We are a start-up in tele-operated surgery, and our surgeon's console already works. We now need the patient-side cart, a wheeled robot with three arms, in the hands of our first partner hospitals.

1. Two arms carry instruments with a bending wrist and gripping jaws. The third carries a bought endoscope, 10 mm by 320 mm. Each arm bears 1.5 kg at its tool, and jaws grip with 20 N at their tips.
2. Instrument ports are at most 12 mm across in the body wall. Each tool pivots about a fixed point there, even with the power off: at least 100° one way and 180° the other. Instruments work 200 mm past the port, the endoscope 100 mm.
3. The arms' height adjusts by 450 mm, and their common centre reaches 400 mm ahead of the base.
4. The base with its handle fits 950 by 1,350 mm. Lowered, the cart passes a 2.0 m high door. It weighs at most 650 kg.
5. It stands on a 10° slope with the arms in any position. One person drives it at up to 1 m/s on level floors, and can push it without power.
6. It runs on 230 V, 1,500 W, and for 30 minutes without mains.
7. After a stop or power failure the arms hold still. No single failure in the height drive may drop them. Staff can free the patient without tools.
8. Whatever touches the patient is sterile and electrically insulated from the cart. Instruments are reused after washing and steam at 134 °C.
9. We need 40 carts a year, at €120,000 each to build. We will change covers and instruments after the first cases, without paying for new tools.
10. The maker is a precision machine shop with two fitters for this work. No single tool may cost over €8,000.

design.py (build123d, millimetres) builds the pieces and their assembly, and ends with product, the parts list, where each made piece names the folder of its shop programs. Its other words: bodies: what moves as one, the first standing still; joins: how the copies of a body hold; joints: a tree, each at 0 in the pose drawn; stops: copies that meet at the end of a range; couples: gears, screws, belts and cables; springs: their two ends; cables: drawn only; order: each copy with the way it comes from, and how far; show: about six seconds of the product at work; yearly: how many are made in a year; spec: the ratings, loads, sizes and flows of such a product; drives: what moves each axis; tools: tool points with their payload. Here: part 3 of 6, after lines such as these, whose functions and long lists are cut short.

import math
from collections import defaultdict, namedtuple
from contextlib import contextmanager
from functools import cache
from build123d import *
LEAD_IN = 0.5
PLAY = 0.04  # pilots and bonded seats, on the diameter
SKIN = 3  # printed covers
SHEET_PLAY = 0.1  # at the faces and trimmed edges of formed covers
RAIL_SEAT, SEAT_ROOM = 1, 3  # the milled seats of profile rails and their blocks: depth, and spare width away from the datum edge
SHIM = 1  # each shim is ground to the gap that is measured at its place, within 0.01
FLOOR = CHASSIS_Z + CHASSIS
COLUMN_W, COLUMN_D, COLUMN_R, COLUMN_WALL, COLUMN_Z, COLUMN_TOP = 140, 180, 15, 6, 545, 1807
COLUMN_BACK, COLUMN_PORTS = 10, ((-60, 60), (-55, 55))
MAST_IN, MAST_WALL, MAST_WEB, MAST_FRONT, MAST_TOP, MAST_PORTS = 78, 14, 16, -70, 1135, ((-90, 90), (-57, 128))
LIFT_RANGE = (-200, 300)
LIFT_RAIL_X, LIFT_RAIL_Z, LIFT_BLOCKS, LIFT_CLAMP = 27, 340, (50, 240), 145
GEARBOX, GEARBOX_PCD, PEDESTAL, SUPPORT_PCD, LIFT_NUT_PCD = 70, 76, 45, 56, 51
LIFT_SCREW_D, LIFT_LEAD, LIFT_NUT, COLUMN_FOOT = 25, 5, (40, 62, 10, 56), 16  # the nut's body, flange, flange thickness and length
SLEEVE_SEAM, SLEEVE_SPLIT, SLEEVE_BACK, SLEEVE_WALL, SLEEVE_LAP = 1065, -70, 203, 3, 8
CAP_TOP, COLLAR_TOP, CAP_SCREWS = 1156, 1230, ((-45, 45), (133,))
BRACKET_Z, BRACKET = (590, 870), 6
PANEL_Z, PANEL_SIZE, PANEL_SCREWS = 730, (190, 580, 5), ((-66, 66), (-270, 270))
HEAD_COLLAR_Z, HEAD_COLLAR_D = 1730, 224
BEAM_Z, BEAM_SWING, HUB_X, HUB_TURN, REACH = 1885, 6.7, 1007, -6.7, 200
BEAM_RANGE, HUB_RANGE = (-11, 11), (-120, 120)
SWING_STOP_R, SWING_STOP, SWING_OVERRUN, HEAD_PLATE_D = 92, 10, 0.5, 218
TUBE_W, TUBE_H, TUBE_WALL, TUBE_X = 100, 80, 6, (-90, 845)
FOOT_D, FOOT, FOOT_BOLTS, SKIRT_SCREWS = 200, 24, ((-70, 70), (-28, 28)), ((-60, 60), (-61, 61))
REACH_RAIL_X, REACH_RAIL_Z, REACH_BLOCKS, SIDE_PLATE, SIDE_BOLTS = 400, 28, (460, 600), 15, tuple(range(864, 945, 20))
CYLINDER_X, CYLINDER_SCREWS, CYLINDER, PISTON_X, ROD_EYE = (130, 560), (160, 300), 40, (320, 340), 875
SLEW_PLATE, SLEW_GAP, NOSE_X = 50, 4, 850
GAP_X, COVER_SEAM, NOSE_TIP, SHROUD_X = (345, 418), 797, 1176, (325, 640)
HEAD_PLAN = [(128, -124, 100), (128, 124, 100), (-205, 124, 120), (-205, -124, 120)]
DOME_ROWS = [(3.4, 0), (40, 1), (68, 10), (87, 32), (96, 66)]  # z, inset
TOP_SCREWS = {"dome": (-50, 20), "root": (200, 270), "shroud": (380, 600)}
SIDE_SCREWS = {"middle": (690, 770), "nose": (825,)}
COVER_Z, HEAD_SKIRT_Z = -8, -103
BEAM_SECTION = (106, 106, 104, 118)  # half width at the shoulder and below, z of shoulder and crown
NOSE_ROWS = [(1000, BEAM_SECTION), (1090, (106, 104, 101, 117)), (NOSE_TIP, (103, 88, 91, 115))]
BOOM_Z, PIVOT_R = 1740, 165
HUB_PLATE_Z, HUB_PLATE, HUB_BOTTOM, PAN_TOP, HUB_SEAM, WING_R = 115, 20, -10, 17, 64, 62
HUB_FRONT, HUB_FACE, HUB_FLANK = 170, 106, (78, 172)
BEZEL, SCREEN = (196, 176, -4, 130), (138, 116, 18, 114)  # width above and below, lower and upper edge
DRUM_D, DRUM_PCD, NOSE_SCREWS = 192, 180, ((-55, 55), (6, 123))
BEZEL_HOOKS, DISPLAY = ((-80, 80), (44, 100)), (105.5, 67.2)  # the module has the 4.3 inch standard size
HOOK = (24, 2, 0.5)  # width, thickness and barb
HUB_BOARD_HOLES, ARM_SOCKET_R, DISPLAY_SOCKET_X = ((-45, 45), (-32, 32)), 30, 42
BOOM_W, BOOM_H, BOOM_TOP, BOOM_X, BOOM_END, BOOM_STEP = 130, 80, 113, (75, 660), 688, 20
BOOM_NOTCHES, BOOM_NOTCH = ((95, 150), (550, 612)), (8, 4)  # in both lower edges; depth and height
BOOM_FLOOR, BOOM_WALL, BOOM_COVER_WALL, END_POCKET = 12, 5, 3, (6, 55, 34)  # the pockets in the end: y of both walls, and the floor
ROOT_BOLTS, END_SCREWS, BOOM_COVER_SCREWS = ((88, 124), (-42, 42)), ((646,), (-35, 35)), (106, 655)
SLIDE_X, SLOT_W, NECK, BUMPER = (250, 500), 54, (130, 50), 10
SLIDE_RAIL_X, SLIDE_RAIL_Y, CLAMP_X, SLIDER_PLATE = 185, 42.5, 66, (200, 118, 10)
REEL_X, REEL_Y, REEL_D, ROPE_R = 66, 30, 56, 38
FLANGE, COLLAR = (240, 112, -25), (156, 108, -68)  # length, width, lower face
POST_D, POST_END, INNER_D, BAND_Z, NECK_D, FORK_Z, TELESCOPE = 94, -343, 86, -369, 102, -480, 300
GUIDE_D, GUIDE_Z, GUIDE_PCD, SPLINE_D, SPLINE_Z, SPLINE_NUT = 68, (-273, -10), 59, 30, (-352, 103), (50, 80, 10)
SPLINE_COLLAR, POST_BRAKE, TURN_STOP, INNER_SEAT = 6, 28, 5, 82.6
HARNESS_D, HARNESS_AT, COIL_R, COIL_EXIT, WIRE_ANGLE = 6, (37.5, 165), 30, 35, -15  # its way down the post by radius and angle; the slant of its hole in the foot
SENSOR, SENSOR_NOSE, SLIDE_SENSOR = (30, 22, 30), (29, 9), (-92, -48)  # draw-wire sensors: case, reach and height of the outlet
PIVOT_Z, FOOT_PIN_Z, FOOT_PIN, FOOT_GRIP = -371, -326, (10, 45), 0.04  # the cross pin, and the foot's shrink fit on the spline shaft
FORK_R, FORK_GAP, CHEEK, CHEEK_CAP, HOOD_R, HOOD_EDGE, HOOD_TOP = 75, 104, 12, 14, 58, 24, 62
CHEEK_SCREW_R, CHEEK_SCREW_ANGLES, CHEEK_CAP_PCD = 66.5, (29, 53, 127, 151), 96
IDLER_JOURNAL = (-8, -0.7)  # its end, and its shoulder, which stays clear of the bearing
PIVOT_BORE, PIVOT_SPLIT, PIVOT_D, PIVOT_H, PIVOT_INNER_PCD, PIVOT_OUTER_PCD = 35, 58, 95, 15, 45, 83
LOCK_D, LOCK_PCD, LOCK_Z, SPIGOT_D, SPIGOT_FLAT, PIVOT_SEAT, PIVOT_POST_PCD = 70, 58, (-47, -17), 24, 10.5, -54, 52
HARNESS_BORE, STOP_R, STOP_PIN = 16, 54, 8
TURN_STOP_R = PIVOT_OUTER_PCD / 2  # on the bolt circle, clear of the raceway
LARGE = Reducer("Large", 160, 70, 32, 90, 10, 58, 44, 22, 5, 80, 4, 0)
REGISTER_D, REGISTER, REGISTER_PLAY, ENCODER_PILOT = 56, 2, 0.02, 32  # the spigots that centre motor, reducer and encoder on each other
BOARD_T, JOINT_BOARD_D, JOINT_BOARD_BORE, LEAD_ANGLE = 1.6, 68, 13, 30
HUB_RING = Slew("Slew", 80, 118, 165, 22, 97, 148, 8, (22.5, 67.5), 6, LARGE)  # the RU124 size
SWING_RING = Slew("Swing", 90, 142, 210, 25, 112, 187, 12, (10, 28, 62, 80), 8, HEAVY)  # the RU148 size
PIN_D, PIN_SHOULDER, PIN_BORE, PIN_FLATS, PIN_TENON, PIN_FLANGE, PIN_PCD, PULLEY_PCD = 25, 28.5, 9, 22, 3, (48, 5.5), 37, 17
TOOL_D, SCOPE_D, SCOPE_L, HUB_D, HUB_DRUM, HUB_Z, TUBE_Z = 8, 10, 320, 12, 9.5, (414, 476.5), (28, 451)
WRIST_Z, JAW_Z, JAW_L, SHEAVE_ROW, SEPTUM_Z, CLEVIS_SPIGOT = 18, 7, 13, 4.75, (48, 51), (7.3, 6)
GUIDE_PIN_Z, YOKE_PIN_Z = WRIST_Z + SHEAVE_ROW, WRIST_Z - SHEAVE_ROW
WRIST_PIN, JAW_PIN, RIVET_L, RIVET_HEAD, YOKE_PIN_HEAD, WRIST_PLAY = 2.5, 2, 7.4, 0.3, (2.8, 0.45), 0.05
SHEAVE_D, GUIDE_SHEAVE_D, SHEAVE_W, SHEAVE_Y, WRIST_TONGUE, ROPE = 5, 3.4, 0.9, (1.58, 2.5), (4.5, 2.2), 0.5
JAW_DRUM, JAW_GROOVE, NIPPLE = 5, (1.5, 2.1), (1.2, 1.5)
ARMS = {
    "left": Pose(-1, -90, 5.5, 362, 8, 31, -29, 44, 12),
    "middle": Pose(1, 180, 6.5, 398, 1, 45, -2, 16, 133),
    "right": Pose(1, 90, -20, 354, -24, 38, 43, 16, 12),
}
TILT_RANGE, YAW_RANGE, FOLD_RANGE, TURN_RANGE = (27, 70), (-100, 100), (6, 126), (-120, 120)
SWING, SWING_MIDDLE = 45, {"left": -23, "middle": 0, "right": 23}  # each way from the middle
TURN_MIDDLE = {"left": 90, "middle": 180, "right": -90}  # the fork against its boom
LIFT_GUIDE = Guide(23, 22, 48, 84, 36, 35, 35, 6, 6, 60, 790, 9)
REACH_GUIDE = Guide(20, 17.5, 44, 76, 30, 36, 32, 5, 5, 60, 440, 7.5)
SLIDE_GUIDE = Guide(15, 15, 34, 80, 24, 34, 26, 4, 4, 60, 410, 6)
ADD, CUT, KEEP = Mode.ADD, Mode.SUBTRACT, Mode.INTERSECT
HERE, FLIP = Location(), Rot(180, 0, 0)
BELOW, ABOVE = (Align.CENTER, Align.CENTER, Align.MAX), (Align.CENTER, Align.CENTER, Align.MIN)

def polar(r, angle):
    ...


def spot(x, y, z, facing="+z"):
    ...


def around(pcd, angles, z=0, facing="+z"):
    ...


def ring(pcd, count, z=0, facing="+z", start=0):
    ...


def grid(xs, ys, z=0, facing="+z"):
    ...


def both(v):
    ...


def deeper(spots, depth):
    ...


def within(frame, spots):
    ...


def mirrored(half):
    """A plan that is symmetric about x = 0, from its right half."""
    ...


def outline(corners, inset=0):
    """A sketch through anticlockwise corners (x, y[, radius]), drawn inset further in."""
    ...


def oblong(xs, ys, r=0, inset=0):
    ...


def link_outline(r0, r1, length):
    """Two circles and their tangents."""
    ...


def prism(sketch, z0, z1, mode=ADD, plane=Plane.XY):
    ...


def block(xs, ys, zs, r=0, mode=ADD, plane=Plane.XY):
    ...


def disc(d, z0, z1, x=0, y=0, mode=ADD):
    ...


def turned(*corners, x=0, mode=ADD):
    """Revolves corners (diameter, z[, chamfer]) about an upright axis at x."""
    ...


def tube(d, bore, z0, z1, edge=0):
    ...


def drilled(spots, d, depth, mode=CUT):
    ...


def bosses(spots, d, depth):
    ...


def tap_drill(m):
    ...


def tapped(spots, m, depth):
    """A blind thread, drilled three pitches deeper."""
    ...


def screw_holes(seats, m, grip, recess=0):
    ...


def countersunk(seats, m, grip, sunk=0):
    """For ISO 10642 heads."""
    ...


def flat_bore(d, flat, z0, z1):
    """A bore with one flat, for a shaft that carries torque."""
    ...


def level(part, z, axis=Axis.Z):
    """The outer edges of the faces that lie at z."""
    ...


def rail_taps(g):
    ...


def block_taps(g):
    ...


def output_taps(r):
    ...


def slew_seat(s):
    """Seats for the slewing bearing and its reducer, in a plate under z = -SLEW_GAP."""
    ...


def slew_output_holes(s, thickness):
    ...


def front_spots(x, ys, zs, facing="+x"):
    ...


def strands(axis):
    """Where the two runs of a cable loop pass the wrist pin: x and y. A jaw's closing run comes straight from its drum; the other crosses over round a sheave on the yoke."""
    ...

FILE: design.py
def in_shaft(x, y):
    """A jaw's run crosses over to the far side of its guide sheave, which keeps it wrapped however the wrist bends."""
    return (-x * GUIDE_SHEAVE_D / SHEAVE_D if y else x), y


def make_shaft_septum():
    """Keeps the gas from leaking up the shaft."""
    with BuildPart() as plug:
        disc(TOOL_D - 1 + PLAY, *SEPTUM_Z)
        drilled([Pos(*in_shaft(*run), SEPTUM_Z[1]) for axis in ("wrist", "jaw A", "jaw B") for run in strands(axis)], ROPE, 3)
    return plug.part


def wrist_rivet(d):
    """Its tail is spun into a countersink; z from its middle."""
    end, head = RIVET_L / 2, d + 2 * RIVET_HEAD
    with BuildPart() as pin:
        turned((0, -end), (head, -end), (d, RIVET_HEAD - end), (d, end - RIVET_HEAD), (head, end), (0, end))
    return pin.part


def make_yoke_pin():
    """Its heads keep the yoke's two sheaves on; its tail is spun over against a feeler, so they stay free."""
    (head, height), grip = YOKE_PIN_HEAD, SHEAVE_Y[1] + SHEAVE_W / 2 + 0.02
    with BuildPart() as pin:
        turned((0, -grip - height), (head, -grip - height), (head, -grip), (JAW_PIN, -grip), (JAW_PIN, grip), (head, grip), (head, grip + height), (0, grip + height))
    return pin.part


def rivet_ends(middle):
    return [middle * end * Pos(0, 0, RIVET_L / 2) for end in (HERE, FLIP)]


def rivet_hole(middle, d):
    bore = d + REGISTER_PLAY
    drilled(rivet_ends(middle)[:1], bore, RIVET_L)
    with Locations(*rivet_ends(middle)):
        Cone(bore / 2, bore / 2 + RIVET_HEAD, RIVET_HEAD, align=BELOW, mode=CUT)


WRIST_AXLE, GUIDE_AXLE, YOKE_AXLE, JAW_AXLE = *(spot(0, 0, z, "+y") for z in (WRIST_Z, GUIDE_PIN_Z, YOKE_PIN_Z)), spot(0, 0, JAW_Z, "+x")
WRIST_CABLE_HOLE = spot(3, 0, WRIST_Z - 2.1, "+x")


def make_wrist_clevis():
    end, spigot_d, top, bore = TUBE_Z[0], CLEVIS_SPIGOT[0] - PLAY, TUBE_Z[0] + CLEVIS_SPIGOT[1], 6.6
    ears = WRIST_Z - 3, end - 3
    with BuildPart() as clevis:
        turned((bore, top), (spigot_d, top), (spigot_d, end), (TOOL_D, end), (TOOL_D, WRIST_Z - 2.3), (0, WRIST_Z - 2.3), (0, end - 3.4), (bore, end - 3.4))
        block(both(TOOL_D), both(SHEAVE_Y[1] + SHEAVE_W / 2 + 0.03), ears, mode=CUT)
        for side in both(1):
            block((side * 2.2, side * TOOL_D), both(TOOL_D), ears, mode=CUT)
            block(both(TOOL_D), (side * RIVET_L / 2, side * TOOL_D), ears, mode=CUT)
        rivet_hole(WRIST_AXLE, WRIST_PIN)
        rivet_hole(GUIDE_AXLE, JAW_PIN)
    return clevis.part


def make_wrist_yoke():
    """A pulley tongue for the wrist's cable, which the sheaves on either side keep on, and a fork for the jaws."""
    waist, (d, thick), low, boss = WRIST_Z - 3.1, WRIST_TONGUE, JAW_Z - 3, SHEAVE_Y[1] - SHEAVE_W / 2 - 0.02
    with BuildPart() as yoke:
        block(both(RIVET_L / 2), both(1.5), (JAW_Z, waist))
        block(both(RIVET_L / 2), both(3), (low, JAW_Z + 2.5))
        disc(TOOL_D, low, waist, mode=KEEP)
        block(both(d / 2), (waist - 3, WRIST_Z + d / 2), both(thick / 2), d / 2 - 0.05, plane=Plane.XZ)
        bosses([YOKE_AXLE * Pos(0, 0, boss)], 3.2, 2 * boss)
        block(both(JAW_GROOVE[1] + WRIST_PLAY), both(TOOL_D), (low, JAW_Z + 3.4), mode=CUT)
        drilled([WRIST_AXLE * Pos(0, 0, thick / 2)], WRIST_PIN + WRIST_PLAY, thick)
        drilled([YOKE_AXLE * Pos(0, 0, boss)], JAW_PIN + REGISTER_PLAY, 2 * boss)
        rivet_hole(JAW_AXLE, JAW_PIN)
        drilled([WRIST_CABLE_HOLE], ROPE + 0.1, 6)  # the cable passes through, with a crimp at each mouth
    return yoke.part


JAW_NIPPLE = Pos((JAW_DRUM + ROPE) / 2, 0, JAW_GROOVE[1] - NIPPLE[1])


def make_jaw():
    """x toward its tip, z along its pin; its mate is the same piece turned over; the cable lies between its flange and the yoke's cheek, and its nipple in a pocket."""
    flange, low, (top, half), tip, heel = JAW_DRUM + 2 * ROPE, 0.03, JAW_GROOVE, (JAW_L, 1), 5
    tangent = math.degrees(math.atan2(tip[1], tip[0]) + math.acos(flange / 2 / math.hypot(*tip)))
    with BuildPart() as jaw:
        with BuildSketch() as plan:
            add(link_outline(flange / 2, 1.3, JAW_NIPPLE.position.X))
            add(outline([(1, low), (JAW_L, low), (*tip, 0.5), polar(flange / 2, tangent)]))
        prism(plan.sketch, -half, half)
        for zs in ((-half, low), (top, half)):
            block((-flange, heel), both(flange), zs, mode=CUT)
        disc(JAW_DRUM, top, half)
        disc(JAW_PIN + WRIST_PLAY, 0, half, mode=CUT)
        drilled([JAW_NIPPLE * FLIP], NIPPLE[0] + 0.05, NIPPLE[1])
    return jaw.part


# ---------------------------------------------------------------- hand-set pivots

PIVOT_ANGLES = (30, 150, 210, 330)


def pivot_inner_seats():
    return ring(PIVOT_INNER_PCD, 6, -10, "-z")


def pivot_outer_spots(z):
    return around(PIVOT_OUTER_PCD, PIVOT_ANGLES, z, "-z")


def lock_seats():
    return around(LOCK_PCD, PIVOT_ANGLES, LOCK_Z[0] + 22)


def make_pivot_inner_ring():
    with BuildPart() as race:
        turned((PIVOT_BORE, 0), (PIVOT_SPLIT, 0), (PIVOT_SPLIT, -4.5), (PIVOT_SPLIT + 6, -7.5), (PIVOT_SPLIT, -10.5), (PIVOT_SPLIT, -PIVOT_H), (PIVOT_BORE, -PIVOT_H))
        screw_holes(pivot_inner_seats(), 4, 10, 5)
    return race.part


def make_pivot_outer_ring():
    bore = PIVOT_SPLIT + 0.1
    with BuildPart() as race:
        turned((bore, 0), (PIVOT_D, 0), (PIVOT_D, -PIVOT_H), (bore, -PIVOT_H), (bore, -10.5), (bore + 6, -7.5), (bore, -4.5))
        drilled(pivot_outer_spots(-PIVOT_H), 5, PIVOT_H)
        drilled(around(2 * TURN_STOP_R, TURN_MIDDLE.values()), TURN_STOP - 0.02, 10)
    return race.part


def make_pivot_lock():
    with BuildPart() as body:
        tube(LOCK_D, 40.2, *LOCK_Z)
        screw_holes(lock_seats(), 4, 22, 8)
    return body.part


def make_pivot_lock_hub():
    with BuildPart() as hub:
        disc(40, LOCK_Z[0] + 1, LOCK_Z[1] - 1)
        flat_bore(SPIGOT_D, SPIGOT_FLAT + PLAY / 2, *LOCK_Z)
    return hub.part


def spigot():
    """Pilot for the inner ring, and a flat for the brake's hub."""
    end = LOCK_Z[0] + 3
    turned((HARNESS_BORE, 0), (PIVOT_BORE - PLAY, 0), (PIVOT_BORE - PLAY, LOCK_Z[1] - 1, LEAD_IN), (SPIGOT_D - PLAY, LOCK_Z[1] - 1), (SPIGOT_D - PLAY, end, LEAD_IN), (HARNESS_BORE, end, LEAD_IN))
    block((SPIGOT_FLAT, SPIGOT_D), both(SPIGOT_D), (end, LOCK_Z[1] - 1), mode=CUT)
    tapped(deeper(pivot_inner_seats(), 10), 4, 11)


def pivot_socket(z):
    """Seat of the outer ring, and room for the brake."""
    seat = PIVOT_D + PLAY
    turned((0, z), (seat + 1, z), (seat, z - LEAD_IN), (seat, z - PIVOT_H), (LOCK_D + 3, z - PIVOT_H), (LOCK_D + 3, z + LOCK_Z[0]), (0, z + LOCK_Z[0]), mode=CUT)


# ---------------------------------------------------------------- fork: z up from the tilt axis

ON_CHEEK = [Rot(0, 0, a) * spot(0, -FORK_GAP / 2, 0, "-y") for a in (0, 180)]
FORK_PIVOT = Pos(0, 0, PIVOT_Z - FORK_Z)


def cheek_seats():
    return around(2 * CHEEK_SCREW_R, CHEEK_SCREW_ANGLES, CHEEK)


def cheek_cap_spots(z):
    return ring(CHEEK_CAP_PCD, 2, z, start=90)


def make_fork_neck():
    with BuildPart() as neck:
        turned((0, LOCK_Z[0]), (NECK_D, LOCK_Z[0], 1), (NECK_D, 0, 1), (0, 0))
        pivot_socket(0)
        screw_holes(pivot_outer_spots(LOCK_Z[0]), 5, -LOCK_Z[0])
    return neck.part


def make_fork_hood():
    with BuildPart() as hood:
        with BuildSketch(Plane.XZ):
            Circle(FORK_R)
            Circle(HOOD_R, mode=CUT)
            add(oblong(both(FORK_R + 1), (HOOD_EDGE, HOOD_TOP)), mode=KEEP)
        extrude(amount=FORK_GAP / 2, both=True)
        screw_holes(within(FORK_PIVOT, pivot_outer_spots(PIVOT_SEAT)), 5, 8, 16)
        drilled(deeper(within(FORK_PIVOT, lock_seats()), 22), 4, 12)
        prism(Rot(0, 0, 180) * link_outline(HARNESS_BORE / 2, 4.5, 22), HOOD_EDGE, HOOD_TOP, CUT)  # harness, and the brake's lead
        tapped([side * s for side in ON_CHEEK for s in deeper(cheek_seats(), CHEEK)], 6, 15)
    return hood.part


def cheek_disc():
    turned((0, 0), (2 * FORK_R, 0, 1), (2 * FORK_R, CHEEK, 1), (0, CHEEK))
    screw_holes(cheek_seats(), 6, CHEEK)
    tapped(cheek_cap_spots(CHEEK), 3, 8)


def make_drive_cheek():
    with BuildPart() as cheek:
        cheek_disc()
        turned((0, 0), (LARGE.bore - PLAY, 0), (LARGE.bore - PLAY, -3, LEAD_IN), (0, -3))
        screw_holes(deeper(output_taps(LARGE), -CHEEK), 5, CHEEK)
    return cheek.part


def make_idler_cheek():
    """Its journal slides into the bearing by hand, until the cheek stops on the hood."""
    (end, shoulder), d = IDLER_JOURNAL, PIN_D - PLAY
    with BuildPart() as cheek:
        cheek_disc()
        turned((0, 0), (PIN_SHOULDER, 0), (PIN_SHOULDER, shoulder), (d, shoulder), (d, end, LEAD_IN), (0, end))
    return cheek.part


def make_cheek_cap():
    top = CHEEK + CHEEK_CAP
    with BuildPart() as cap:
        disc(2 * FORK_R - 1, CHEEK, top)
        fillet(level(cap.part, top), 10)
        with BuildPart(mode=CUT) as room:
            disc(2 * FORK_R - 5, CHEEK, top - 2)
            fillet(level(room.part, top - 2), 8)
        bosses(cheek_cap_spots(top - 1), 11, CHEEK_CAP - 1)
        screw_holes(cheek_cap_spots(CHEEK + 9), 3, 9, CHEEK_CAP)
    return cap.part


# ---------------------------------------------------------------- post and slide: z up from the boom's underside

SLIDER_Z0 = BOOM_FLOOR + SLIDE_GUIDE.top
SLIDER_Z1 = SLIDER_Z0 + SLIDER_PLATE[2]
NUT_FACE = GUIDE_Z[0] - SPLINE_NUT[2]
BRAKE_FACE, FOOT_DECK = NUT_FACE - POST_BRAKE, POST_END + 5
FOOT_HOLE, FOOT_HOLE_L = Pos(0, COIL_R + 1, FOOT_DECK - PIVOT_Z) * Rot(-COIL_EXIT, 0, 0) * Pos(0, 0, 4), 52


def guide_spots(z, facing="+z"):
    return around(GUIDE_PCD, PIVOT_ANGLES, z, facing)


def foot_pin_hole(z):
    return spot(0, FOOT_PIN[1] / 2 + 1, z, "+y")


def inner_post_seats(z):
    return [Rot(0, 0, a) * spot(INNER_D / 2, 0, z, "+x") for a in (45, 225)]


def inner_post_taps():
    return deeper(inner_post_seats(POST_END - PIVOT_Z), (INNER_D - INNER_SEAT) / 2)


def rope_spots(z):
    """The two balancers' ropes, and the sensor's wire."""
    return around(2 * ROPE_R, (0, 180, WIRE_ANGLE), z)

def make_post_foot():
    """Shrunk onto the spline shaft and pinned through it; z from the turn bearing's inner ring."""
    band, top, floor = BAND_Z - PIVOT_Z, BRAKE_FACE - PIVOT_Z, SPLINE_Z[0] - PIVOT_Z
    step = POST_END - PIVOT_Z - 5
    with BuildPart() as foot:
        turned((HARNESS_BORE, 0), (PIVOT_SPLIT - 2, 0), (PIVOT_SPLIT - 2, band), (INNER_D, band, LEAD_IN), (INNER_D, step, LEAD_IN), (INNER_SEAT - PLAY, step), (INNER_SEAT - PLAY, step + 10, LEAD_IN),
               (46, step + 10), (46, top, LEAD_IN), (SPLINE_D - FOOT_GRIP, top, LEAD_IN), (SPLINE_D - FOOT_GRIP, floor), (HARNESS_BORE, floor))
        spigot()
        drilled([foot_pin_hole(FOOT_PIN_Z - PIVOT_Z)], FOOT_PIN[0] - 0.02, FOOT_PIN[1] + 2)
        tapped(inner_post_taps(), 2.5, 7)
        tapped(rope_spots(step + 10), 3, 8)
        drilled([FOOT_HOLE], HARNESS_D + 2, FOOT_HOLE_L)
        with BuildSketch() as groove:  # for the turn's stop pin
            half = TURN_RANGE[1] - math.degrees(0.3 / TURN_STOP_R)
            SlotArc(Edge.make_circle(TURN_STOP_R, start_angle=-half, end_angle=half), TURN_STOP + 0.6)
        prism(groove.sketch, band, band + 4.5, CUT)
    return foot.part


def make_inner_post():
    with BuildPart() as sleeve:
        tube(INNER_D, INNER_D - 4, POST_END - 5, GUIDE_Z[1] - 12)
        disc(INNER_SEAT, POST_END - 5, FOOT_DECK + LEAD_IN, mode=CUT)
        countersunk(inner_post_seats(POST_END), 2.5, 3)
    return sleeve.part


def make_outer_post():
    with BuildPart() as post:
        turned((POST_D - 6, POST_END), (POST_D, POST_END, 1), (POST_D, GUIDE_Z[1], LEAD_IN), (POST_D - 6, GUIDE_Z[1]))
    return post.part


def make_guide_tube():
    with BuildPart() as guide:
        tube(GUIDE_D, SPLINE_NUT[0], *GUIDE_Z, LEAD_IN)
        tapped(guide_spots(GUIDE_Z[1]), 5, 16)
        tapped(guide_spots(GUIDE_Z[0], "-z"), 5, 12)
    return guide.part


def make_spline_shaft():
    with BuildPart() as shaft:
        tube(SPLINE_D, HARNESS_BORE, *SPLINE_Z)
        tube(40, SPLINE_D, SPLINE_Z[1] - SPLINE_COLLAR, SPLINE_Z[1])
        for x in both(1):
            block((x * (SPLINE_D / 2 - 2), x * SPLINE_D), both(3), (SPLINE_Z[0], SPLINE_Z[1] - SPLINE_COLLAR), mode=CUT)
        drilled([foot_pin_hole(FOOT_PIN_Z)], FOOT_PIN[0], FOOT_PIN[1])
    return shaft.part


def make_spline_nut():
    d, length, flange = SPLINE_NUT
    with BuildPart() as nut:
        tube(d - 0.3, SPLINE_D + 0.06, NUT_FACE, NUT_FACE + length)
        tube(GUIDE_D, d - 1, NUT_FACE, GUIDE_Z[0])
        for x in both(1):
            block((x * (SPLINE_D / 2 - 1.97), x * (SPLINE_D / 2 + 1)), both(2.97), (NUT_FACE, NUT_FACE + length))
        screw_holes(guide_spots(NUT_FACE, "-z"), 5, flange)
    return nut.part


def make_post_brake():
    """Its jaws close on the spline shaft; the nut's screws hold it."""
    with BuildPart() as brake:
        tube(GUIDE_D, SPLINE_D + 0.06, BRAKE_FACE, NUT_FACE)
        screw_holes(guide_spots(BRAKE_FACE + 8, "-z"), 5, POST_BRAKE, 8)
    return brake.part


def post_way(top, bottom):
    """For the spline shaft, the ropes, the harness and the four long screws."""
    disc(41, bottom, top, mode=CUT)
    drilled(rope_spots(top), 5.5, top - bottom)
    disc(HARNESS_D + 2, bottom, top, *polar(*HARNESS_AT), CUT)
    screw_holes(guide_spots(top), 5, top - bottom)


def make_saddle():
    with BuildPart() as saddle:
        block(both(FLANGE[0] / 2), both(FLANGE[1] / 2), (FLANGE[2], -2), 26)
        prism(oblong(both(FLANGE[0] / 2), (FLANGE[2], 40), 14), -FLANGE[1], FLANGE[1], KEEP, Plane.XZ)
        block(both(COLLAR[0] / 2), both(COLLAR[1] / 2), (COLLAR[2], FLANGE[2] + 12), 24)
        fillet(level(saddle.part, COLLAR[2]), 3)
        block(both(NECK[0] / 2), both(NECK[1] / 2), (-2, SLIDER_Z0), 7)
        disc(POST_D + 0.1, COLLAR[2], GUIDE_Z[1], mode=CUT)
        post_way(SLIDER_Z0, GUIDE_Z[1])
    return saddle.part


def clamp_taps():
    return grid(both(12), (0,), SLIDE_GUIDE.top)


def slider_plate_seats():
    on_blocks = [Pos(0, y, BOOM_FLOOR) * s for y in both(SLIDE_RAIL_Y) for s in block_taps(SLIDE_GUIDE)]
    return deeper(on_blocks + within(Pos(CLAMP_X, SLIDE_RAIL_Y, BOOM_FLOOR), clamp_taps()), -7)


def make_slider_plate():
    with BuildPart() as plate:
        block(both(SLIDER_PLATE[0] / 2), both(SLIDER_PLATE[1] / 2), (SLIDER_Z0, SLIDER_Z1), 6)
        post_way(SLIDER_Z1, SLIDER_Z0)
        screw_holes(slider_plate_seats(), 4, 7)
        drilled(deeper(slider_plate_seats(), -3), 10, 3)
        drilled(grid(both(REEL_X), both(REEL_Y), SLIDER_Z1), 4, SLIDER_PLATE[2])
        drilled([place * s for place in sensor_places() for s in sensor_spots(0)], 3, SLIDER_PLATE[2])
    return plate.part


def make_balancer():
    with BuildPart() as reel:
        block(both(14), both(REEL_Y + 5), (0, 3))
        bosses([spot(0, 18, 2 + REEL_D / 2, "+y")], REEL_D - 3, 36)
        block(both(10), both(18), (2, 10))
        screw_holes(grid((0,), both(REEL_Y), 3), 4, 3)
    return reel.part


def sensor_places():
    """The telescope's and the slide's, each under its wire's outlet."""
    return Pos(*polar(ROPE_R, WIRE_ANGLE), SLIDER_Z1) * Rot(0, 0, 90), Pos(*SLIDE_SENSOR, SLIDER_Z1) * Rot(0, 0, 180)


def sensor_spots(z):
    return grid([x - SENSOR_NOSE[0] for x in both(11)], (0,), z)


def make_draw_wire_sensor():
    (length, width, height), (reach, z) = SENSOR, SENSOR_NOSE
    with BuildPart() as case:
        block([x - reach for x in both(length / 2)], both(width / 2), (0, height), 2)
        block((-reach, 3), both(3), (z - 3, z + 3))
        screw_holes(sensor_spots(height), 3, height)
    return case.part


def make_slide_bumper():
    with BuildPart() as pad:
        block((0, BUMPER), both(17), (1, BOOM_FLOOR))
    return pad.part


# ---------------------------------------------------------------- boom

SLOT_X = SLIDE_X[0] - NECK[0] / 2 - BUMPER, SLIDE_X[1] + NECK[0] / 2 + BUMPER
BOOM_PIVOT = Pos(0, 0, BOOM_H)
BOOM_IN = BOOM_W / 2 - BOOM_WALL
WIRE_END = spot(ROOT_BOLTS[0][1] + 12, SLIDE_SENSOR[1], SLIDER_Z1 + SENSOR_NOSE[1], "+x")


def boom_section():
    return outline(mirrored([(BOOM_W / 2, 0, 5), (BOOM_W / 2, BOOM_H), (BOOM_IN, BOOM_H), (BOOM_IN, BOOM_FLOOR)]))


def slide_rails():
    return [Pos(SLIDE_RAIL_X, y, BOOM_FLOOR) for y in both(SLIDE_RAIL_Y)]


def make_boom():
    with BuildPart() as boom:
        prism(boom_section(), *BOOM_X, plane=Plane.YZ)
        block(SLOT_X, both(SLOT_W / 2), (0, BOOM_FLOOR), 8.5, CUT)
        for xs in BOOM_NOTCHES:
            for side in both(1):
                block(xs, (side * (BOOM_W / 2 - BOOM_NOTCH[0]), side * BOOM_W), (0, BOOM_NOTCH[1]), 8.5, CUT)
        tapped([rail * s for rail in slide_rails() for s in rail_taps(SLIDE_GUIDE)], 4, 7)
        screw_holes(grid(*ROOT_BOLTS, 6, "-z"), 6, 6, 6)
        screw_holes(grid(*END_SCREWS, 6, "-z"), 6, 6, 6)
    return boom.part


def boom_plan(inset=0):
    return outline([(-BOOM_W / 2, -BOOM_W / 2, 64), (BOOM_END, -BOOM_W / 2, 24), (BOOM_END, BOOM_W / 2, 24), (-BOOM_W / 2, BOOM_W / 2, 64)], inset)


def make_boom_root():
    with BuildPart() as root:
        prism(boom_plan(), BOOM_STEP, BOOM_H)
        block((BOOM_X[0] - 0.2, BOOM_END), both(BOOM_W), (0, BOOM_H), mode=CUT)
        block((BOOM_X[0] - 1, ROOT_BOLTS[0][1] + 12), both(BOOM_IN - 0.2), (BOOM_FLOOR, BOOM_H))
        pivot_socket(BOOM_H)
        screw_holes(within(BOOM_PIVOT, pivot_outer_spots(PIVOT_SEAT)), 5, 40, 7)
        tapped(deeper(within(BOOM_PIVOT, lock_seats()), 22), 4, 9)
        tapped(grid(*ROOT_BOLTS, BOOM_FLOOR, "-z"), 6, 16)
        tapped([Pos(BOOM_COVER_SCREWS[0], 0, BOOM_H)], 4, 10)
        drilled([Pos(0, STOP_R, BOOM_H)], STOP_PIN - 0.02, 15)
        tapped([WIRE_END], 3, 8)
        drilled([spot(ROOT_BOLTS[0][1] + 12, 0, 48, "+x")], 10, 104)  # the brake's lead
    return root.part


def make_boom_end():
    with BuildPart() as end:
        prism(boom_plan(), 0, BOOM_H)
        block((-BOOM_W, BOOM_X[1] + 0.2), both(BOOM_W), (0, BOOM_H), mode=CUT)
        block((END_SCREWS[0][0] - 10, BOOM_X[1] + 2), both(BOOM_IN - 0.2), (BOOM_FLOOR, BOOM_H))
        for side in both(1):
            block((END_SCREWS[0][0] - 22, BOOM_END - 7), [side * y for y in END_POCKET[:2]], (END_POCKET[2], BOOM_H), 10.5, CUT)
        tapped(grid(*END_SCREWS, BOOM_FLOOR, "-z"), 6, 16)
        tapped([Pos(BOOM_COVER_SCREWS[1], 0, BOOM_H)], 4, 10)
    return end.part


def boom_cover_body(wall=0, below=0):
    """The cover's outside; with wall, its forming tool."""
    lean = math.tan(math.radians(4))
    with BuildPart() as body:
        heights = BOOM_H + 2 * SHEET_PLAY - below, BOOM_TOP - wall
        tapered(boom_plan, heights, [wall + (z - BOOM_H) * lean for z in heights])
        fillet(level(body.part, BOOM_TOP - wall), 12 - wall)
    return body.part


def make_boom_cover():
    with BuildPart() as cover:
        add(boom_cover_body())
        add(boom_cover_body(BOOM_COVER_WALL, 1), mode=CUT)
        disc(68, BOOM_H, BOOM_TOP, mode=CUT)
        screw_holes(grid(BOOM_COVER_SCREWS, (0,), BOOM_TOP), 4, BOOM_COVER_WALL)
        block((-BOOM_W, -45), both(BOOM_W), (BOOM_H - 1, BOOM_H + 13), mode=CUT)  # harness
    return cover.part


def pivot_post_spots(z):
    return ring(PIVOT_POST_PCD, 4, z, start=45)


def stop_arms():
    """Two pins stand out of the pivot post; the boom's pin meets them."""
    angle = SWING + math.degrees(math.asin(STOP_PIN / STOP_R))
    return [Rot(0, 0, 90 + a) * spot(16, 0, 9, "+x") for a in both(angle)]


def make_pivot_post():
    """Hangs a boom under the hub plate; z from the bearing's inner ring."""
    top = HUB_PLATE_Z - BOOM_H
    with BuildPart() as post:
        turned((HARNESS_BORE, 0), (PIVOT_SPLIT - 2, 0), (PIVOT_SPLIT - 2, 2), (66, 2, LEAD_IN), (66, top, LEAD_IN), (26 - PLAY, top), (26 - PLAY, top + 4, LEAD_IN), (HARNESS_BORE, top + 4))
        spigot()
        tapped(pivot_post_spots(top), 6, 14)
        drilled(deeper(stop_arms(), -17), STOP_PIN - 0.02, 18.5)
    return post.part


# ---------------------------------------------------------------- hub

HUB_TOP = HUB_PLATE_Z + HUB_PLATE


def boom_pivots():
    return [Rot(0, 0, arm.pivot) * Pos(PIVOT_R, 0, 0) * Rot(0, 0, SWING_MIDDLE[name]) for name, arm in ARMS.items()]


def hub_plan(inset=0):
    tip, front = PIVOT_R + WING_R, HUB_FLANK[0] - 0.5
    half = [(front, HUB_FLANK[1] - 2, 12), (WING_R - 6, tip, 50), (-WING_R, tip, 58), (-WING_R, 112, 30), (-112, WING_R, 30), (-tip, WING_R, 58)]
    return outline([*half, *((x, -y, r) for x, y, r in reversed(half))], inset)


def drum_spots(z, facing="+z"):
    return around(DRUM_PCD, (50, 135, 225, 310), z, facing)


def nose_seats(z):
    return front_spots(HUB_FLANK[0] + 5.5, NOSE_SCREWS[0], (z,))


def make_hub_plate():
    """z from its top, downward."""
    with BuildPart() as plate:
        prism(hub_plan(), 0, HUB_PLATE)
        chamfer(level(plate.part, 0), 4)
        slew_output_holes(HUB_RING, HUB_PLATE)
        for pivot in boom_pivots():
            screw_holes(within(pivot * Pos(0, 0, 7) * FLIP, pivot_post_spots(0)), 6, 13, 7)
            drilled([pivot * Pos(0, 0, HUB_PLATE)], 26, 5)
        screw_holes(drum_spots(4, "-z"), 4, 16)
        drilled(drum_spots(0, "-z"), 9, 4)
        tapped(deeper(nose_seats(HUB_TOP - NOSE_SCREWS[1][1]), 6), 4, 10)
    return plate.part


def make_hub_drum():
    with BuildPart() as drum:
        tube(DRUM_D, DRUM_D - 2 * SKIN, PAN_TOP, HUB_PLATE_Z)
        bosses(drum_spots(HUB_PLATE_Z), 11.6, HUB_PLATE_Z - PAN_TOP)
        drilled(drum_spots(HUB_PLATE_Z) + drum_spots(PAN_TOP, "-z"), 3.4, 16)
        block((HUB_FLANK[0] - 4, DRUM_D), both(DRUM_D), (PAN_TOP, HUB_PLATE_Z), mode=CUT)
        drilled([Rot(0, 0, arm.pivot) * spot(DRUM_D / 2 + 1, 0, BOOM_H + 6, "+x") for arm in ARMS.values()], 26, 8)  # harnesses
    return drum.part


def make_hub_pan():
    floor = HUB_BOTTOM + 4
    with BuildPart() as pan:
        prism(hub_plan(), HUB_BOTTOM, PAN_TOP)
        fillet(level(pan.part, HUB_BOTTOM), 10)
        block(both(58), both(48), (floor, PAN_TOP), 12, CUT)
        drilled(deeper(boom_pivots(), -PAN_TOP), 96, PAN_TOP - floor)
        bosses(grid(*HUB_BOARD_HOLES, floor + 8), 8, 8)
        drilled(grid(*HUB_BOARD_HOLES, floor + 8), 2.3, 9)
        screw_holes(drum_spots(PAN_TOP - 16, "-z"), 4, 16)
        drilled(drum_spots(HUB_BOTTOM, "-z"), 9, PAN_TOP - 16 - HUB_BOTTOM)
        tapped(deeper(nose_seats(NOSE_SCREWS[1][0]), 6), 4, 11)
    return pan.part


def panel_outline(size, r, inset=0):
    above, below, low, top = size
    return outline(mirrored([(below / 2, low, r), (above / 2, top, r / 3)]), inset)


ON_FACE = Location(Plane.YZ.offset(HUB_FRONT))


def bezel_hooks():
    """x points the way of the barb."""
    return [Pos(x, y) * Rot(0, 0, 180 * (x < 0)) for x in BEZEL_HOOKS[0] for y in BEZEL_HOOKS[1]]


def hub_nose(z0, z1, screw_z):
    x, y = HUB_FLANK
    plan = [(x - 40, -y - 29), (HUB_FRONT, -HUB_FACE, 24), (HUB_FRONT, HUB_FACE, 24), (x - 40, y + 29)]
    with BuildPart() as nose:
        prism(outline(plan), HUB_BOTTOM, HUB_TOP)
        fillet([e for e in level(nose.part, HUB_BOTTOM) if e.center().X > x], 14)
        fillet([e for e in level(nose.part, HUB_TOP) if e.center().X > x], 4)
        with BuildPart(mode=CUT) as room:
            prism(outline(plan, SKIN), HUB_BOTTOM + SKIN, HUB_TOP - SKIN)
            fillet([e for e in level(room.part, HUB_BOTTOM + SKIN) if e.center().X > x], 14 - SKIN)
        block((x, HUB_FRONT), both(y + 30), (z0, z1), mode=KEEP)
        block((x - 0.5, x + 5.5), both(NOSE_SCREWS[0][1] + 14), (screw_z - 8, HUB_TOP - 1) if screw_z > HUB_SEAM else (HUB_BOTTOM + 1, screw_z + 8))
        screw_holes(nose_seats(screw_z), 4, 6, HUB_FRONT)
        prism(panel_outline(SCREEN, 14, 3), HUB_FRONT - 5, HUB_FRONT + 1, CUT, Plane.YZ)
        for hook in bezel_hooks():
            block((-HOOK[1] - HOOK[2] - 0.1, 0.1), both(HOOK[0] / 2 + 0.2), (-SKIN - 1, 1), mode=CUT, plane=Plane(ON_FACE * hook))
    return nose.part


def make_hub_nose_upper():
    return hub_nose(HUB_SEAM + 0.3, HUB_TOP, NOSE_SCREWS[1][1])


def make_hub_nose_lower():
    return hub_nose(HUB_BOTTOM, HUB_SEAM - 0.3, NOSE_SCREWS[1][0])


def make_bezel():
    wide, thick, barb = HOOK
    with BuildPart() as bezel:
        prism(panel_outline(BEZEL, 36), 0, 9)
        fillet(level(bezel.part, 9), 4)
        prism(panel_outline(SCREEN, 14, -0.2), 2, 9, CUT)
        prism(panel_outline(SCREEN, 14, 4), 0, 2, CUT)
        for hook in bezel_hooks():  # it snaps over the nose's screws
            block((-thick - 1.2, 0.8), both(wide / 2 + 0.8), (0, 6), mode=CUT, plane=Plane(hook))
            prism(outline([(0, 6), (-thick, 6), (-thick, -SKIN - 2.5), (-0.3, -SKIN - 2.5), (barb, -SKIN - 0.6), (barb, -SKIN - 0.05), (0, -SKIN - 0.05)]), *both(wide / 2),
                  plane=Plane(hook * Location(Plane.XZ)))
    return bezel.part


def make_display():
    with BuildPart() as screen:
        prism(panel_outline(SCREEN, 14), 2, 5)
        block(both(DISPLAY[0] / 2), [sum(SCREEN[2:]) / 2 + z for z in both(DISPLAY[1] / 2)], (-12, 2))
    return screen.part


def make_hub_board():
    with BuildPart() as board:
        block(both(52), both(40), (0, BOARD_T), 6)
        drilled(grid(*HUB_BOARD_HOLES, BOARD_T), 3.2, BOARD_T)
    return board.part


# ---------------------------------------------------------------- beam

SIDE_Y = TUBE_W / 2 - RAIL_SEAT + REACH_GUIDE.top - SHIM
ON_TUBE = [Location(Plane(origin=(0, y * (TUBE_W / 2 - RAIL_SEAT), REACH_RAIL_Z), x_dir=(1, 0, 0), z_dir=(0, y, 0))) for y in both(1)]
ON_NOSE = spot(HUB_X, 0, BOOM_Z + HUB_TOP - BEAM_Z, "-z")
ROD_Z = TUBE_H - TUBE_WALL - CYLINDER / 2


def head_plate_seats():
    return grid(*COLUMN_PORTS, -36)


def make_head_plate():
    """Closes the column and carries the swing drive."""
    with BuildPart() as plate:
        turned((0, -SLEW_GAP), (HEAD_PLATE_D, -SLEW_GAP, 1), (HEAD_PLATE_D, -SLEW_GAP - SLEW_PLATE, 1), (0, -SLEW_GAP - SLEW_PLATE))
        slew_seat(SWING_RING)
        screw_holes(head_plate_seats(), 10, 18, 32)
    return plate.part


def make_beam_foot():
    with BuildPart() as foot:
        turned((0, 0), (FOOT_D, 0, 1), (FOOT_D, FOOT, 1), (0, FOOT))
        slew_output_holes(SWING_RING, FOOT)
        drilled(grid(*FOOT_BOLTS, FOOT), 10, FOOT)
        tapped(grid(*SKIRT_SCREWS, FOOT), 4, 10)
        half = polar(SWING_STOP_R, BEAM_RANGE[1] + SWING_OVERRUN)[1] + SWING_STOP / 2
        block((SWING_STOP_R - SWING_STOP, FOOT_D), both(half), (0, 9), 5.5, CUT)  # the swing's stop pin runs in it
    return foot.part


def tube_section(inset=0):
    return oblong(both(TUBE_W / 2), (0, TUBE_H), 2 * TUBE_WALL, inset)


REACH_SEAT = (REACH_RAIL_X - 12, TUBE_X[1] + 12), (REACH_RAIL_Z - REACH_GUIDE.w / 2, REACH_RAIL_Z + REACH_GUIDE.w / 2 + SEAT_ROOM)


def make_beam_tube():
    """The rails' seats stay bare of powder, and their lower edges are the datum."""
    with BuildPart() as beam:
        prism(tube_section(), *TUBE_X, plane=Plane.YZ)
        prism(tube_section(TUBE_WALL), *TUBE_X, CUT, Plane.YZ)
        for y in both(1):
            block(*REACH_SEAT, (y * (TUBE_W / 2 - RAIL_SEAT), y * TUBE_W), 8.5, CUT, Plane.XZ)
        screw_holes(grid(*FOOT_BOLTS, TUBE_WALL), 10, TUBE_WALL)
        drilled(grid(*FOOT_BOLTS, TUBE_H), 18, TUBE_WALL)
        disc(24, 0, TUBE_WALL, mode=CUT)
        screw_holes(grid(CYLINDER_SCREWS, (0,), TUBE_H), 6, TUBE_WALL)
        drilled(grid(sum(TOP_SCREWS.values(), ()), (0,), TUBE_H), 4, TUBE_WALL)
        drilled([side * Pos(REACH_RAIL_X, 0, 0) * s for side in ON_TUBE for s in rail_taps(REACH_GUIDE)], 5, TUBE_WALL)
    return beam.part


def side_plate_seats():
    return [Pos(x, 0, 8 - REACH_GUIDE.top) * s for x in REACH_BLOCKS for s in block_taps(REACH_GUIDE)], grid(SIDE_BOLTS, (0,), 5)


def make_side_plate():
    """Carries the hub on the reach rails; z from its inner face, which is milled flat and stays bare."""
    on_blocks, on_nose = side_plate_seats()
    with BuildPart() as plate:
        block((REACH_BLOCKS[0] - 36, SIDE_BOLTS[-1] + 14), both(25), (0, SIDE_PLATE))
        screw_holes(on_blocks, 5, 8, 7)
        screw_holes(on_nose, 8, 5, 10)
        drilled(grid(sum(SIDE_SCREWS.values(), ()), (0,), SIDE_PLATE), 4, SIDE_PLATE)
    return plate.part


def make_side_shim():
    """Fills the gap to the nose block, so that the side plates pull no runner block sideways."""
    with BuildPart() as shim:
        block((SIDE_BOLTS[0] - 9, SIDE_BOLTS[-1] + 9), both(14), (-SHIM, 0), 2)
        screw_holes(grid(SIDE_BOLTS, (0,)), 8, SHIM)
    return shim.part


def make_nose_block():
    """Carries the hub's drive; z down from the bearing's inner ring."""
    back = -SLEW_GAP - SLEW_PLATE
    with BuildPart() as nose:
        with BuildSketch(Plane.XY.offset(back)) as plan:
            Circle(90)
            add(oblong((NOSE_X - HUB_X, -20), both(SIDE_Y), 4))
            fillet(plan.vertices().filter_by_position(Axis.X, -60, -20), 12)
        extrude(amount=SLEW_PLATE)
        slew_seat(HUB_RING)
        for facing, y in (("+y", SIDE_Y), ("-y", -SIDE_Y)):
            tapped([spot(x - HUB_X, y, ON_NOSE.position.Z - REACH_RAIL_Z, facing) for x in SIDE_BOLTS], 8, 20)
        tapped([spot(ROD_EYE - HUB_X, 0, back, "-z")], 8, 18)
    return nose.part


def cylinder_taps():
    return grid(CYLINDER_SCREWS, (0,), ROD_Z + CYLINDER / 2)


def make_reach_cylinder():
    with BuildPart() as body:
        block(both(CYLINDER / 2), (ROD_Z - CYLINDER / 2, ROD_Z + CYLINDER / 2), CYLINDER_X, 3, plane=Plane.YZ)
        drilled([spot(PISTON_X[1] + REACH, 0, ROD_Z, "+x")], 30.1, PISTON_X[1] - PISTON_X[0] + REACH)
        drilled([spot(CYLINDER_X[1], 0, ROD_Z, "+x")], 18.06, 30)
        drilled(cylinder_taps(), 6, 12)
    return body.part


def make_reach_rod():
    with BuildPart() as rod:
        bosses([spot(ROD_EYE, 0, ROD_Z, "+x")], 18, ROD_EYE - PISTON_X[0])
        bosses([spot(PISTON_X[1], 0, ROD_Z, "+x")], 30, PISTON_X[1] - PISTON_X[0])
        disc(26, ROD_Z - 10, ROD_Z + 10, ROD_EYE)
        screw_holes([Pos(ROD_EYE, 0, ROD_Z + 10)], 8, 20)
    return rod.part


def beam_section(size=BEAM_SECTION, inset=0):
    above, below, shoulder, crown = size
    rise = crown - shoulder
    arch = 0.57 * rise / (math.hypot(1, 1.57 * rise / above) - 1)
    return outline([(below, COVER_Z, 14), (above, shoulder, 16), (0, shoulder + 1.57 * rise, arch), (-above, shoulder, 16), (-below, COVER_Z, 14)], inset)


def top_seats(cover):
    return grid(TOP_SCREWS[cover], (0,), TUBE_H + 4)


def side_seats(cover):
    return [side * Pos(x, 0, REACH_GUIDE.top + SIDE_PLATE + 4) for side in ON_TUBE for x in SIDE_SCREWS[cover]]


def cover_feet(seats, height):
    bosses(deeper(seats, 4 - height), 12, height)
    screw_holes(seats, 4, 4, 50)


def dome_body(wall=0, below=0):
    rows = [(z - (below if k == 0 else wall * (k / (len(DOME_ROWS) - 1)) ** 2), inset + wall) for k, (z, inset) in enumerate(DOME_ROWS)]
    with BuildPart() as body:
        loft([Pos(0, 0, z) * outline(HEAD_PLAN, inset) for z, inset in rows])
    return body.part


def make_head_dome():
    with BuildPart() as dome:
        add(dome_body())
        add(dome_body(SKIN, 1), mode=CUT)
        block((60, 140), both(TUBE_W / 2 + 1), (0, TUBE_H + 1), mode=CUT)
        cover_feet(top_seats("dome"), DOME_ROWS[-1][0] - TUBE_H - 1)
    return dome.part


def make_head_skirt():
    with BuildPart() as skirt:
        prism(outline(HEAD_PLAN), HEAD_SKIRT_Z, SKIN)
        fillet(level(skirt.part, HEAD_SKIRT_Z), 14)
        with BuildPart(mode=CUT) as room:
            prism(outline(HEAD_PLAN, SKIN), HEAD_SKIRT_Z + SKIN, 0)
            fillet(level(room.part, HEAD_SKIRT_Z + SKIN), 14 - SKIN)
        disc(HEAD_COLLAR_D - 5, HEAD_SKIRT_Z, HEAD_SKIRT_Z + 15, mode=CUT)
        block((-160, 140), both(TUBE_W / 2 + 1), (-1, SKIN), 4, CUT)
        screw_holes(grid(*SKIRT_SCREWS, SKIN), 4, SKIN)
    return skirt.part


def make_root_cover():
    with BuildPart() as cover:
        prism(beam_section(), 40, GAP_X[0], plane=Plane.YZ)
        fillet(level(cover.part, 40, Axis.X), 12)
        with BuildPart(mode=CUT) as room:
            prism(beam_section(inset=SKIN), 40 + SKIN, GAP_X[0], plane=Plane.YZ)
            fillet(level(room.part, 40 + SKIN, Axis.X), 12 - SKIN)
        block((0, GAP_X[0]), both(BEAM_SECTION[1] - SKIN), (COVER_Z, 12), mode=CUT)
        add(dome_body(-1), mode=CUT)
        prism(outline(HEAD_PLAN, -1), COVER_Z, DOME_ROWS[0][0] + 1, CUT)
        block((0, 140), both(TUBE_W / 2 + 1), (0, TUBE_H + 1), mode=CUT)
        cover_feet(top_seats("root"), BEAM_SECTION[3] - TUBE_H - 1)
    return cover.part


def make_beam_shroud():
    with BuildPart() as shroud:
        prism(beam_section(inset=SKIN + 1), *SHROUD_X, plane=Plane.YZ)
        prism(beam_section(inset=SKIN + 3.5), *SHROUD_X, CUT, Plane.YZ)
        cover_feet(top_seats("shroud"), BEAM_SECTION[3] - TUBE_H - 5)
    return shroud.part


def make_middle_cover():
    with BuildPart() as cover:
        prism(beam_section(), GAP_X[1], COVER_SEAM - 0.3, plane=Plane.YZ)
        prism(beam_section(inset=SKIN), GAP_X[1], COVER_SEAM, CUT, Plane.YZ)
        cover_feet(side_seats("middle"), 10)
    return cover.part


def nose_body(wall=0):
    with BuildPart() as body:
        loft([Plane.YZ.offset(min(x, NOSE_TIP - wall)) * beam_section(size, wall) for x, size in NOSE_ROWS])
        fillet(level(body.part, NOSE_TIP - wall, Axis.X), 12 - wall)
        prism(beam_section(inset=wall), COVER_SEAM + 0.3, NOSE_ROWS[0][0], plane=Plane.YZ)
    return body.part


def make_nose_cover():
    with BuildPart() as cover:
        add(nose_body())
        add(nose_body(SKIN), mode=CUT)
        prism(link_outline(91, 91, HUB_X), COVER_Z - 1, COVER_Z + 6, CUT)
        cover_feet(side_seats("nose"), 10)
    return cover.part


# ---------------------------------------------------------------- column

MAST_FACE = COLUMN_D / 2 - RAIL_SEAT + LIFT_GUIDE.top
MAST_BACK, MAST_SIDE = MAST_FACE - RAIL_SEAT + MAST_WEB, MAST_PORTS[0][1] + 12
# The left rail and its blocks lie against datum edges; the right rail is lined up by running the column along it. The seats stay bare
MAST_SEATS = [(x - LIFT_GUIDE.w / 2 - SEAT_ROOM * (x > 0), x + LIFT_GUIDE.w / 2 + SEAT_ROOM) for x in both(LIFT_RAIL_X)]
COLUMN_SEAT = (-LIFT_RAIL_X - LIFT_GUIDE.block_w / 2, LIFT_RAIL_X + LIFT_GUIDE.block_w / 2 + SEAT_ROOM), (COLUMN_Z - 12, COLUMN_Z + LIFT_BLOCKS[1] + LIFT_GUIDE.block_l / 2 + 12)
ON_MAST = [Location(Plane(origin=(x, MAST_FACE, 0), x_dir=(0, 0, 1), z_dir=(0, -1, 0))) for x in both(LIFT_RAIL_X)]
ON_PANEL = Location(Plane(origin=(0, SLEEVE_BACK, PANEL_Z), x_dir=(-1, 0, 0), z_dir=(0, 1, 0)))
GEARBOX_TOP = FLOOR + GEARBOX
SUPPORT_Z = GEARBOX_TOP + PEDESTAL
LIFT_NUT_Z = COLUMN_Z - COLUMN_FOOT - LIFT_NUT[2]
TRUNK_HOLE = spot(0, -COLUMN_D / 2, COLUMN_Z + 130, "-y")


def bracket_taps(way):
    return [spot(way * MAST_SIDE, MAST_PORTS[1][0], z, "+x" if way > 0 else "-x") for z in BRACKET_Z]


def mast_section():
    side, (front, back) = MAST_IN + MAST_WALL, MAST_PORTS[1]
    with BuildSketch() as section:
        add(outline(mirrored([(MAST_IN, MAST_FACE - RAIL_SEAT, 3), (MAST_IN, MAST_FRONT, 2), (MAST_SIDE, MAST_FRONT, 2), (MAST_SIDE, front + 13, 2), (side, front + 20, 3), (side, back - 19, 3),
                              (MAST_SIDE, back - 12, 2), (MAST_SIDE, MAST_BACK, 4)])))
        with Locations(*grid(*MAST_PORTS)):
            Circle(tap_drill(12) / 2, mode=CUT)
    return section.sketch


def make_mast():
    with BuildPart() as mast:
        prism(mast_section(), FLOOR, MAST_TOP)
        for xs in MAST_SEATS:
            block(xs, (0, MAST_FACE), (FLOOR, MAST_TOP), mode=CUT)
        drilled(within(ON_PANEL, handle_bolts(MAST_BACK - SLEEVE_BACK)), 8, MAST_WEB)
        drilled(grid(*MAST_PORTS, FLOOR, "-z"), 12, 36)
        drilled([rail * Pos(LIFT_RAIL_Z, 0, 0) * s for rail in ON_MAST for s in rail_taps(LIFT_GUIDE)], 6, MAST_WEB)
        drilled(within(ON_PANEL, grid(*PANEL_SCREWS, MAST_BACK - SLEEVE_BACK)), 6, MAST_WEB)
        drilled(bracket_taps(1) + bracket_taps(-1), 4, 12)
        tapped(grid(*CAP_SCREWS, MAST_TOP), 4, 10)
    return mast.part


def column_section():
    x, y = COLUMN_W / 2 - COLUMN_WALL, COLUMN_D / 2
    port_x, port_y = COLUMN_PORTS[0][1], COLUMN_PORTS[1][1]
    bulge = lambda c: [(x, c - 12, 2), (port_x - 9, c - 7, 5), (port_x - 9, c + 7, 5), (x, c + 12, 2)]
    with BuildSketch() as section:
        add(oblong(both(COLUMN_W / 2), both(y), COLUMN_R))
        add(outline(mirrored([(x, COLUMN_WALL - y, 9), *bulge(-port_y), *bulge(port_y), (x, y - COLUMN_BACK, 9)])), mode=CUT)
        with Locations(*grid(*COLUMN_PORTS)):
            Circle(tap_drill(10) / 2, mode=CUT)
    return section.sketch


def lift_blocks(heights=LIFT_BLOCKS):
    return [rail * Pos(COLUMN_Z + z, 0, 0) for rail in ON_MAST for z in heights]


def lift_block_seats():
    return deeper([b * s for b in lift_blocks((*LIFT_BLOCKS, LIFT_CLAMP)) for s in block_taps(LIFT_GUIDE)], RAIL_SEAT - COLUMN_BACK)


def collar_taps():
    return [spot(way * COLUMN_W / 2, 0, HEAD_COLLAR_Z + 25, facing) for way, facing in ((1, "+x"), (-1, "-x"))]


def make_column():
    with BuildPart() as column:
        prism(column_section(), COLUMN_Z, COLUMN_TOP)
        block(*COLUMN_SEAT, (RAIL_SEAT - COLUMN_D / 2, -COLUMN_D), 10.5, CUT, Plane.XZ)
        drilled(grid(*COLUMN_PORTS, COLUMN_TOP) + grid(*COLUMN_PORTS, COLUMN_Z, "-z"), 10, 28)
        screw_holes(lift_block_seats(), 6, COLUMN_BACK)
        drilled(deeper(lift_block_seats(), COLUMN_BACK - COLUMN_D), 11, COLUMN_WALL)  # for the key
        drilled([TRUNK_HOLE], 20, COLUMN_WALL)
        drilled(collar_taps(), 4, COLUMN_WALL)
    return column.part


def make_column_foot():
    low = COLUMN_Z - COLUMN_FOOT
    with BuildPart() as foot:
        block(both(COLUMN_W / 2), both(COLUMN_D / 2), (low, COLUMN_Z), COLUMN_R)
        disc(LIFT_NUT[0] + 0.2, low, COLUMN_Z, mode=CUT)
        drilled(ring(LIFT_NUT_PCD, 4, COLUMN_Z, start=45), 6, COLUMN_FOOT)
        screw_holes(grid(*COLUMN_PORTS, COLUMN_Z), 10, COLUMN_FOOT)
    return foot.part


def gearbox_taps():
    return ring(GEARBOX_PCD, 4, FLOOR, "-z", 45), ring(GEARBOX_PCD, 4, GEARBOX_TOP, start=45)

def make_lift_motor():
    with BuildPart() as motor:
        block(both(GEARBOX / 2), both(GEARBOX / 2), (FLOOR, GEARBOX_TOP), 3)
        block(both(30), (FLOOR + 5, GEARBOX_TOP - 5), (GEARBOX / 2, 190), 6, plane=Plane.XZ)
        turned((0, FLOOR + 20), (36.1, FLOOR + 20), (36.1, FLOOR + 35), (28.06, FLOOR + 35), (28.06, GEARBOX_TOP), (0, GEARBOX_TOP), mode=CUT)
        drilled(sum(gearbox_taps(), []), 6, 14)
    return motor.part


def make_lift_motor_shaft():
    with BuildPart() as sleeve:
        turned((0, FLOOR + 20.05), (36, FLOOR + 20.05), (36, FLOOR + 34.95), (28, FLOOR + 34.95), (28, GEARBOX_TOP + 6), (0, GEARBOX_TOP + 6))
        flat_bore(14, 6, FLOOR + 40, GEARBOX_TOP + 6)
    return sleeve.part


def make_pedestal():
    with BuildPart() as pedestal:
        tube(92, 42, GEARBOX_TOP, SUPPORT_Z, LEAD_IN)
        screw_holes(deeper(gearbox_taps()[1], -20), 6, 20, PEDESTAL - 20)
        tapped(ring(SUPPORT_PCD, 4, SUPPORT_Z), 6, 14)
    return pedestal.part


def make_screw_support():
    with BuildPart() as unit:
        turned((17.04, SUPPORT_Z - 25), (42 - PLAY, SUPPORT_Z - 25), (42 - PLAY, SUPPORT_Z), (70, SUPPORT_Z), (70, SUPPORT_Z + 12), (39, SUPPORT_Z + 12),
               (39, LIFT_NUT_Z + LIFT_RANGE[0]), (25.5, LIFT_NUT_Z + LIFT_RANGE[0]), (25.5, SUPPORT_Z + 12), (17.04, SUPPORT_Z + 12))
        screw_holes(ring(SUPPORT_PCD, 4, SUPPORT_Z + 12), 6, 12)
    return unit.part
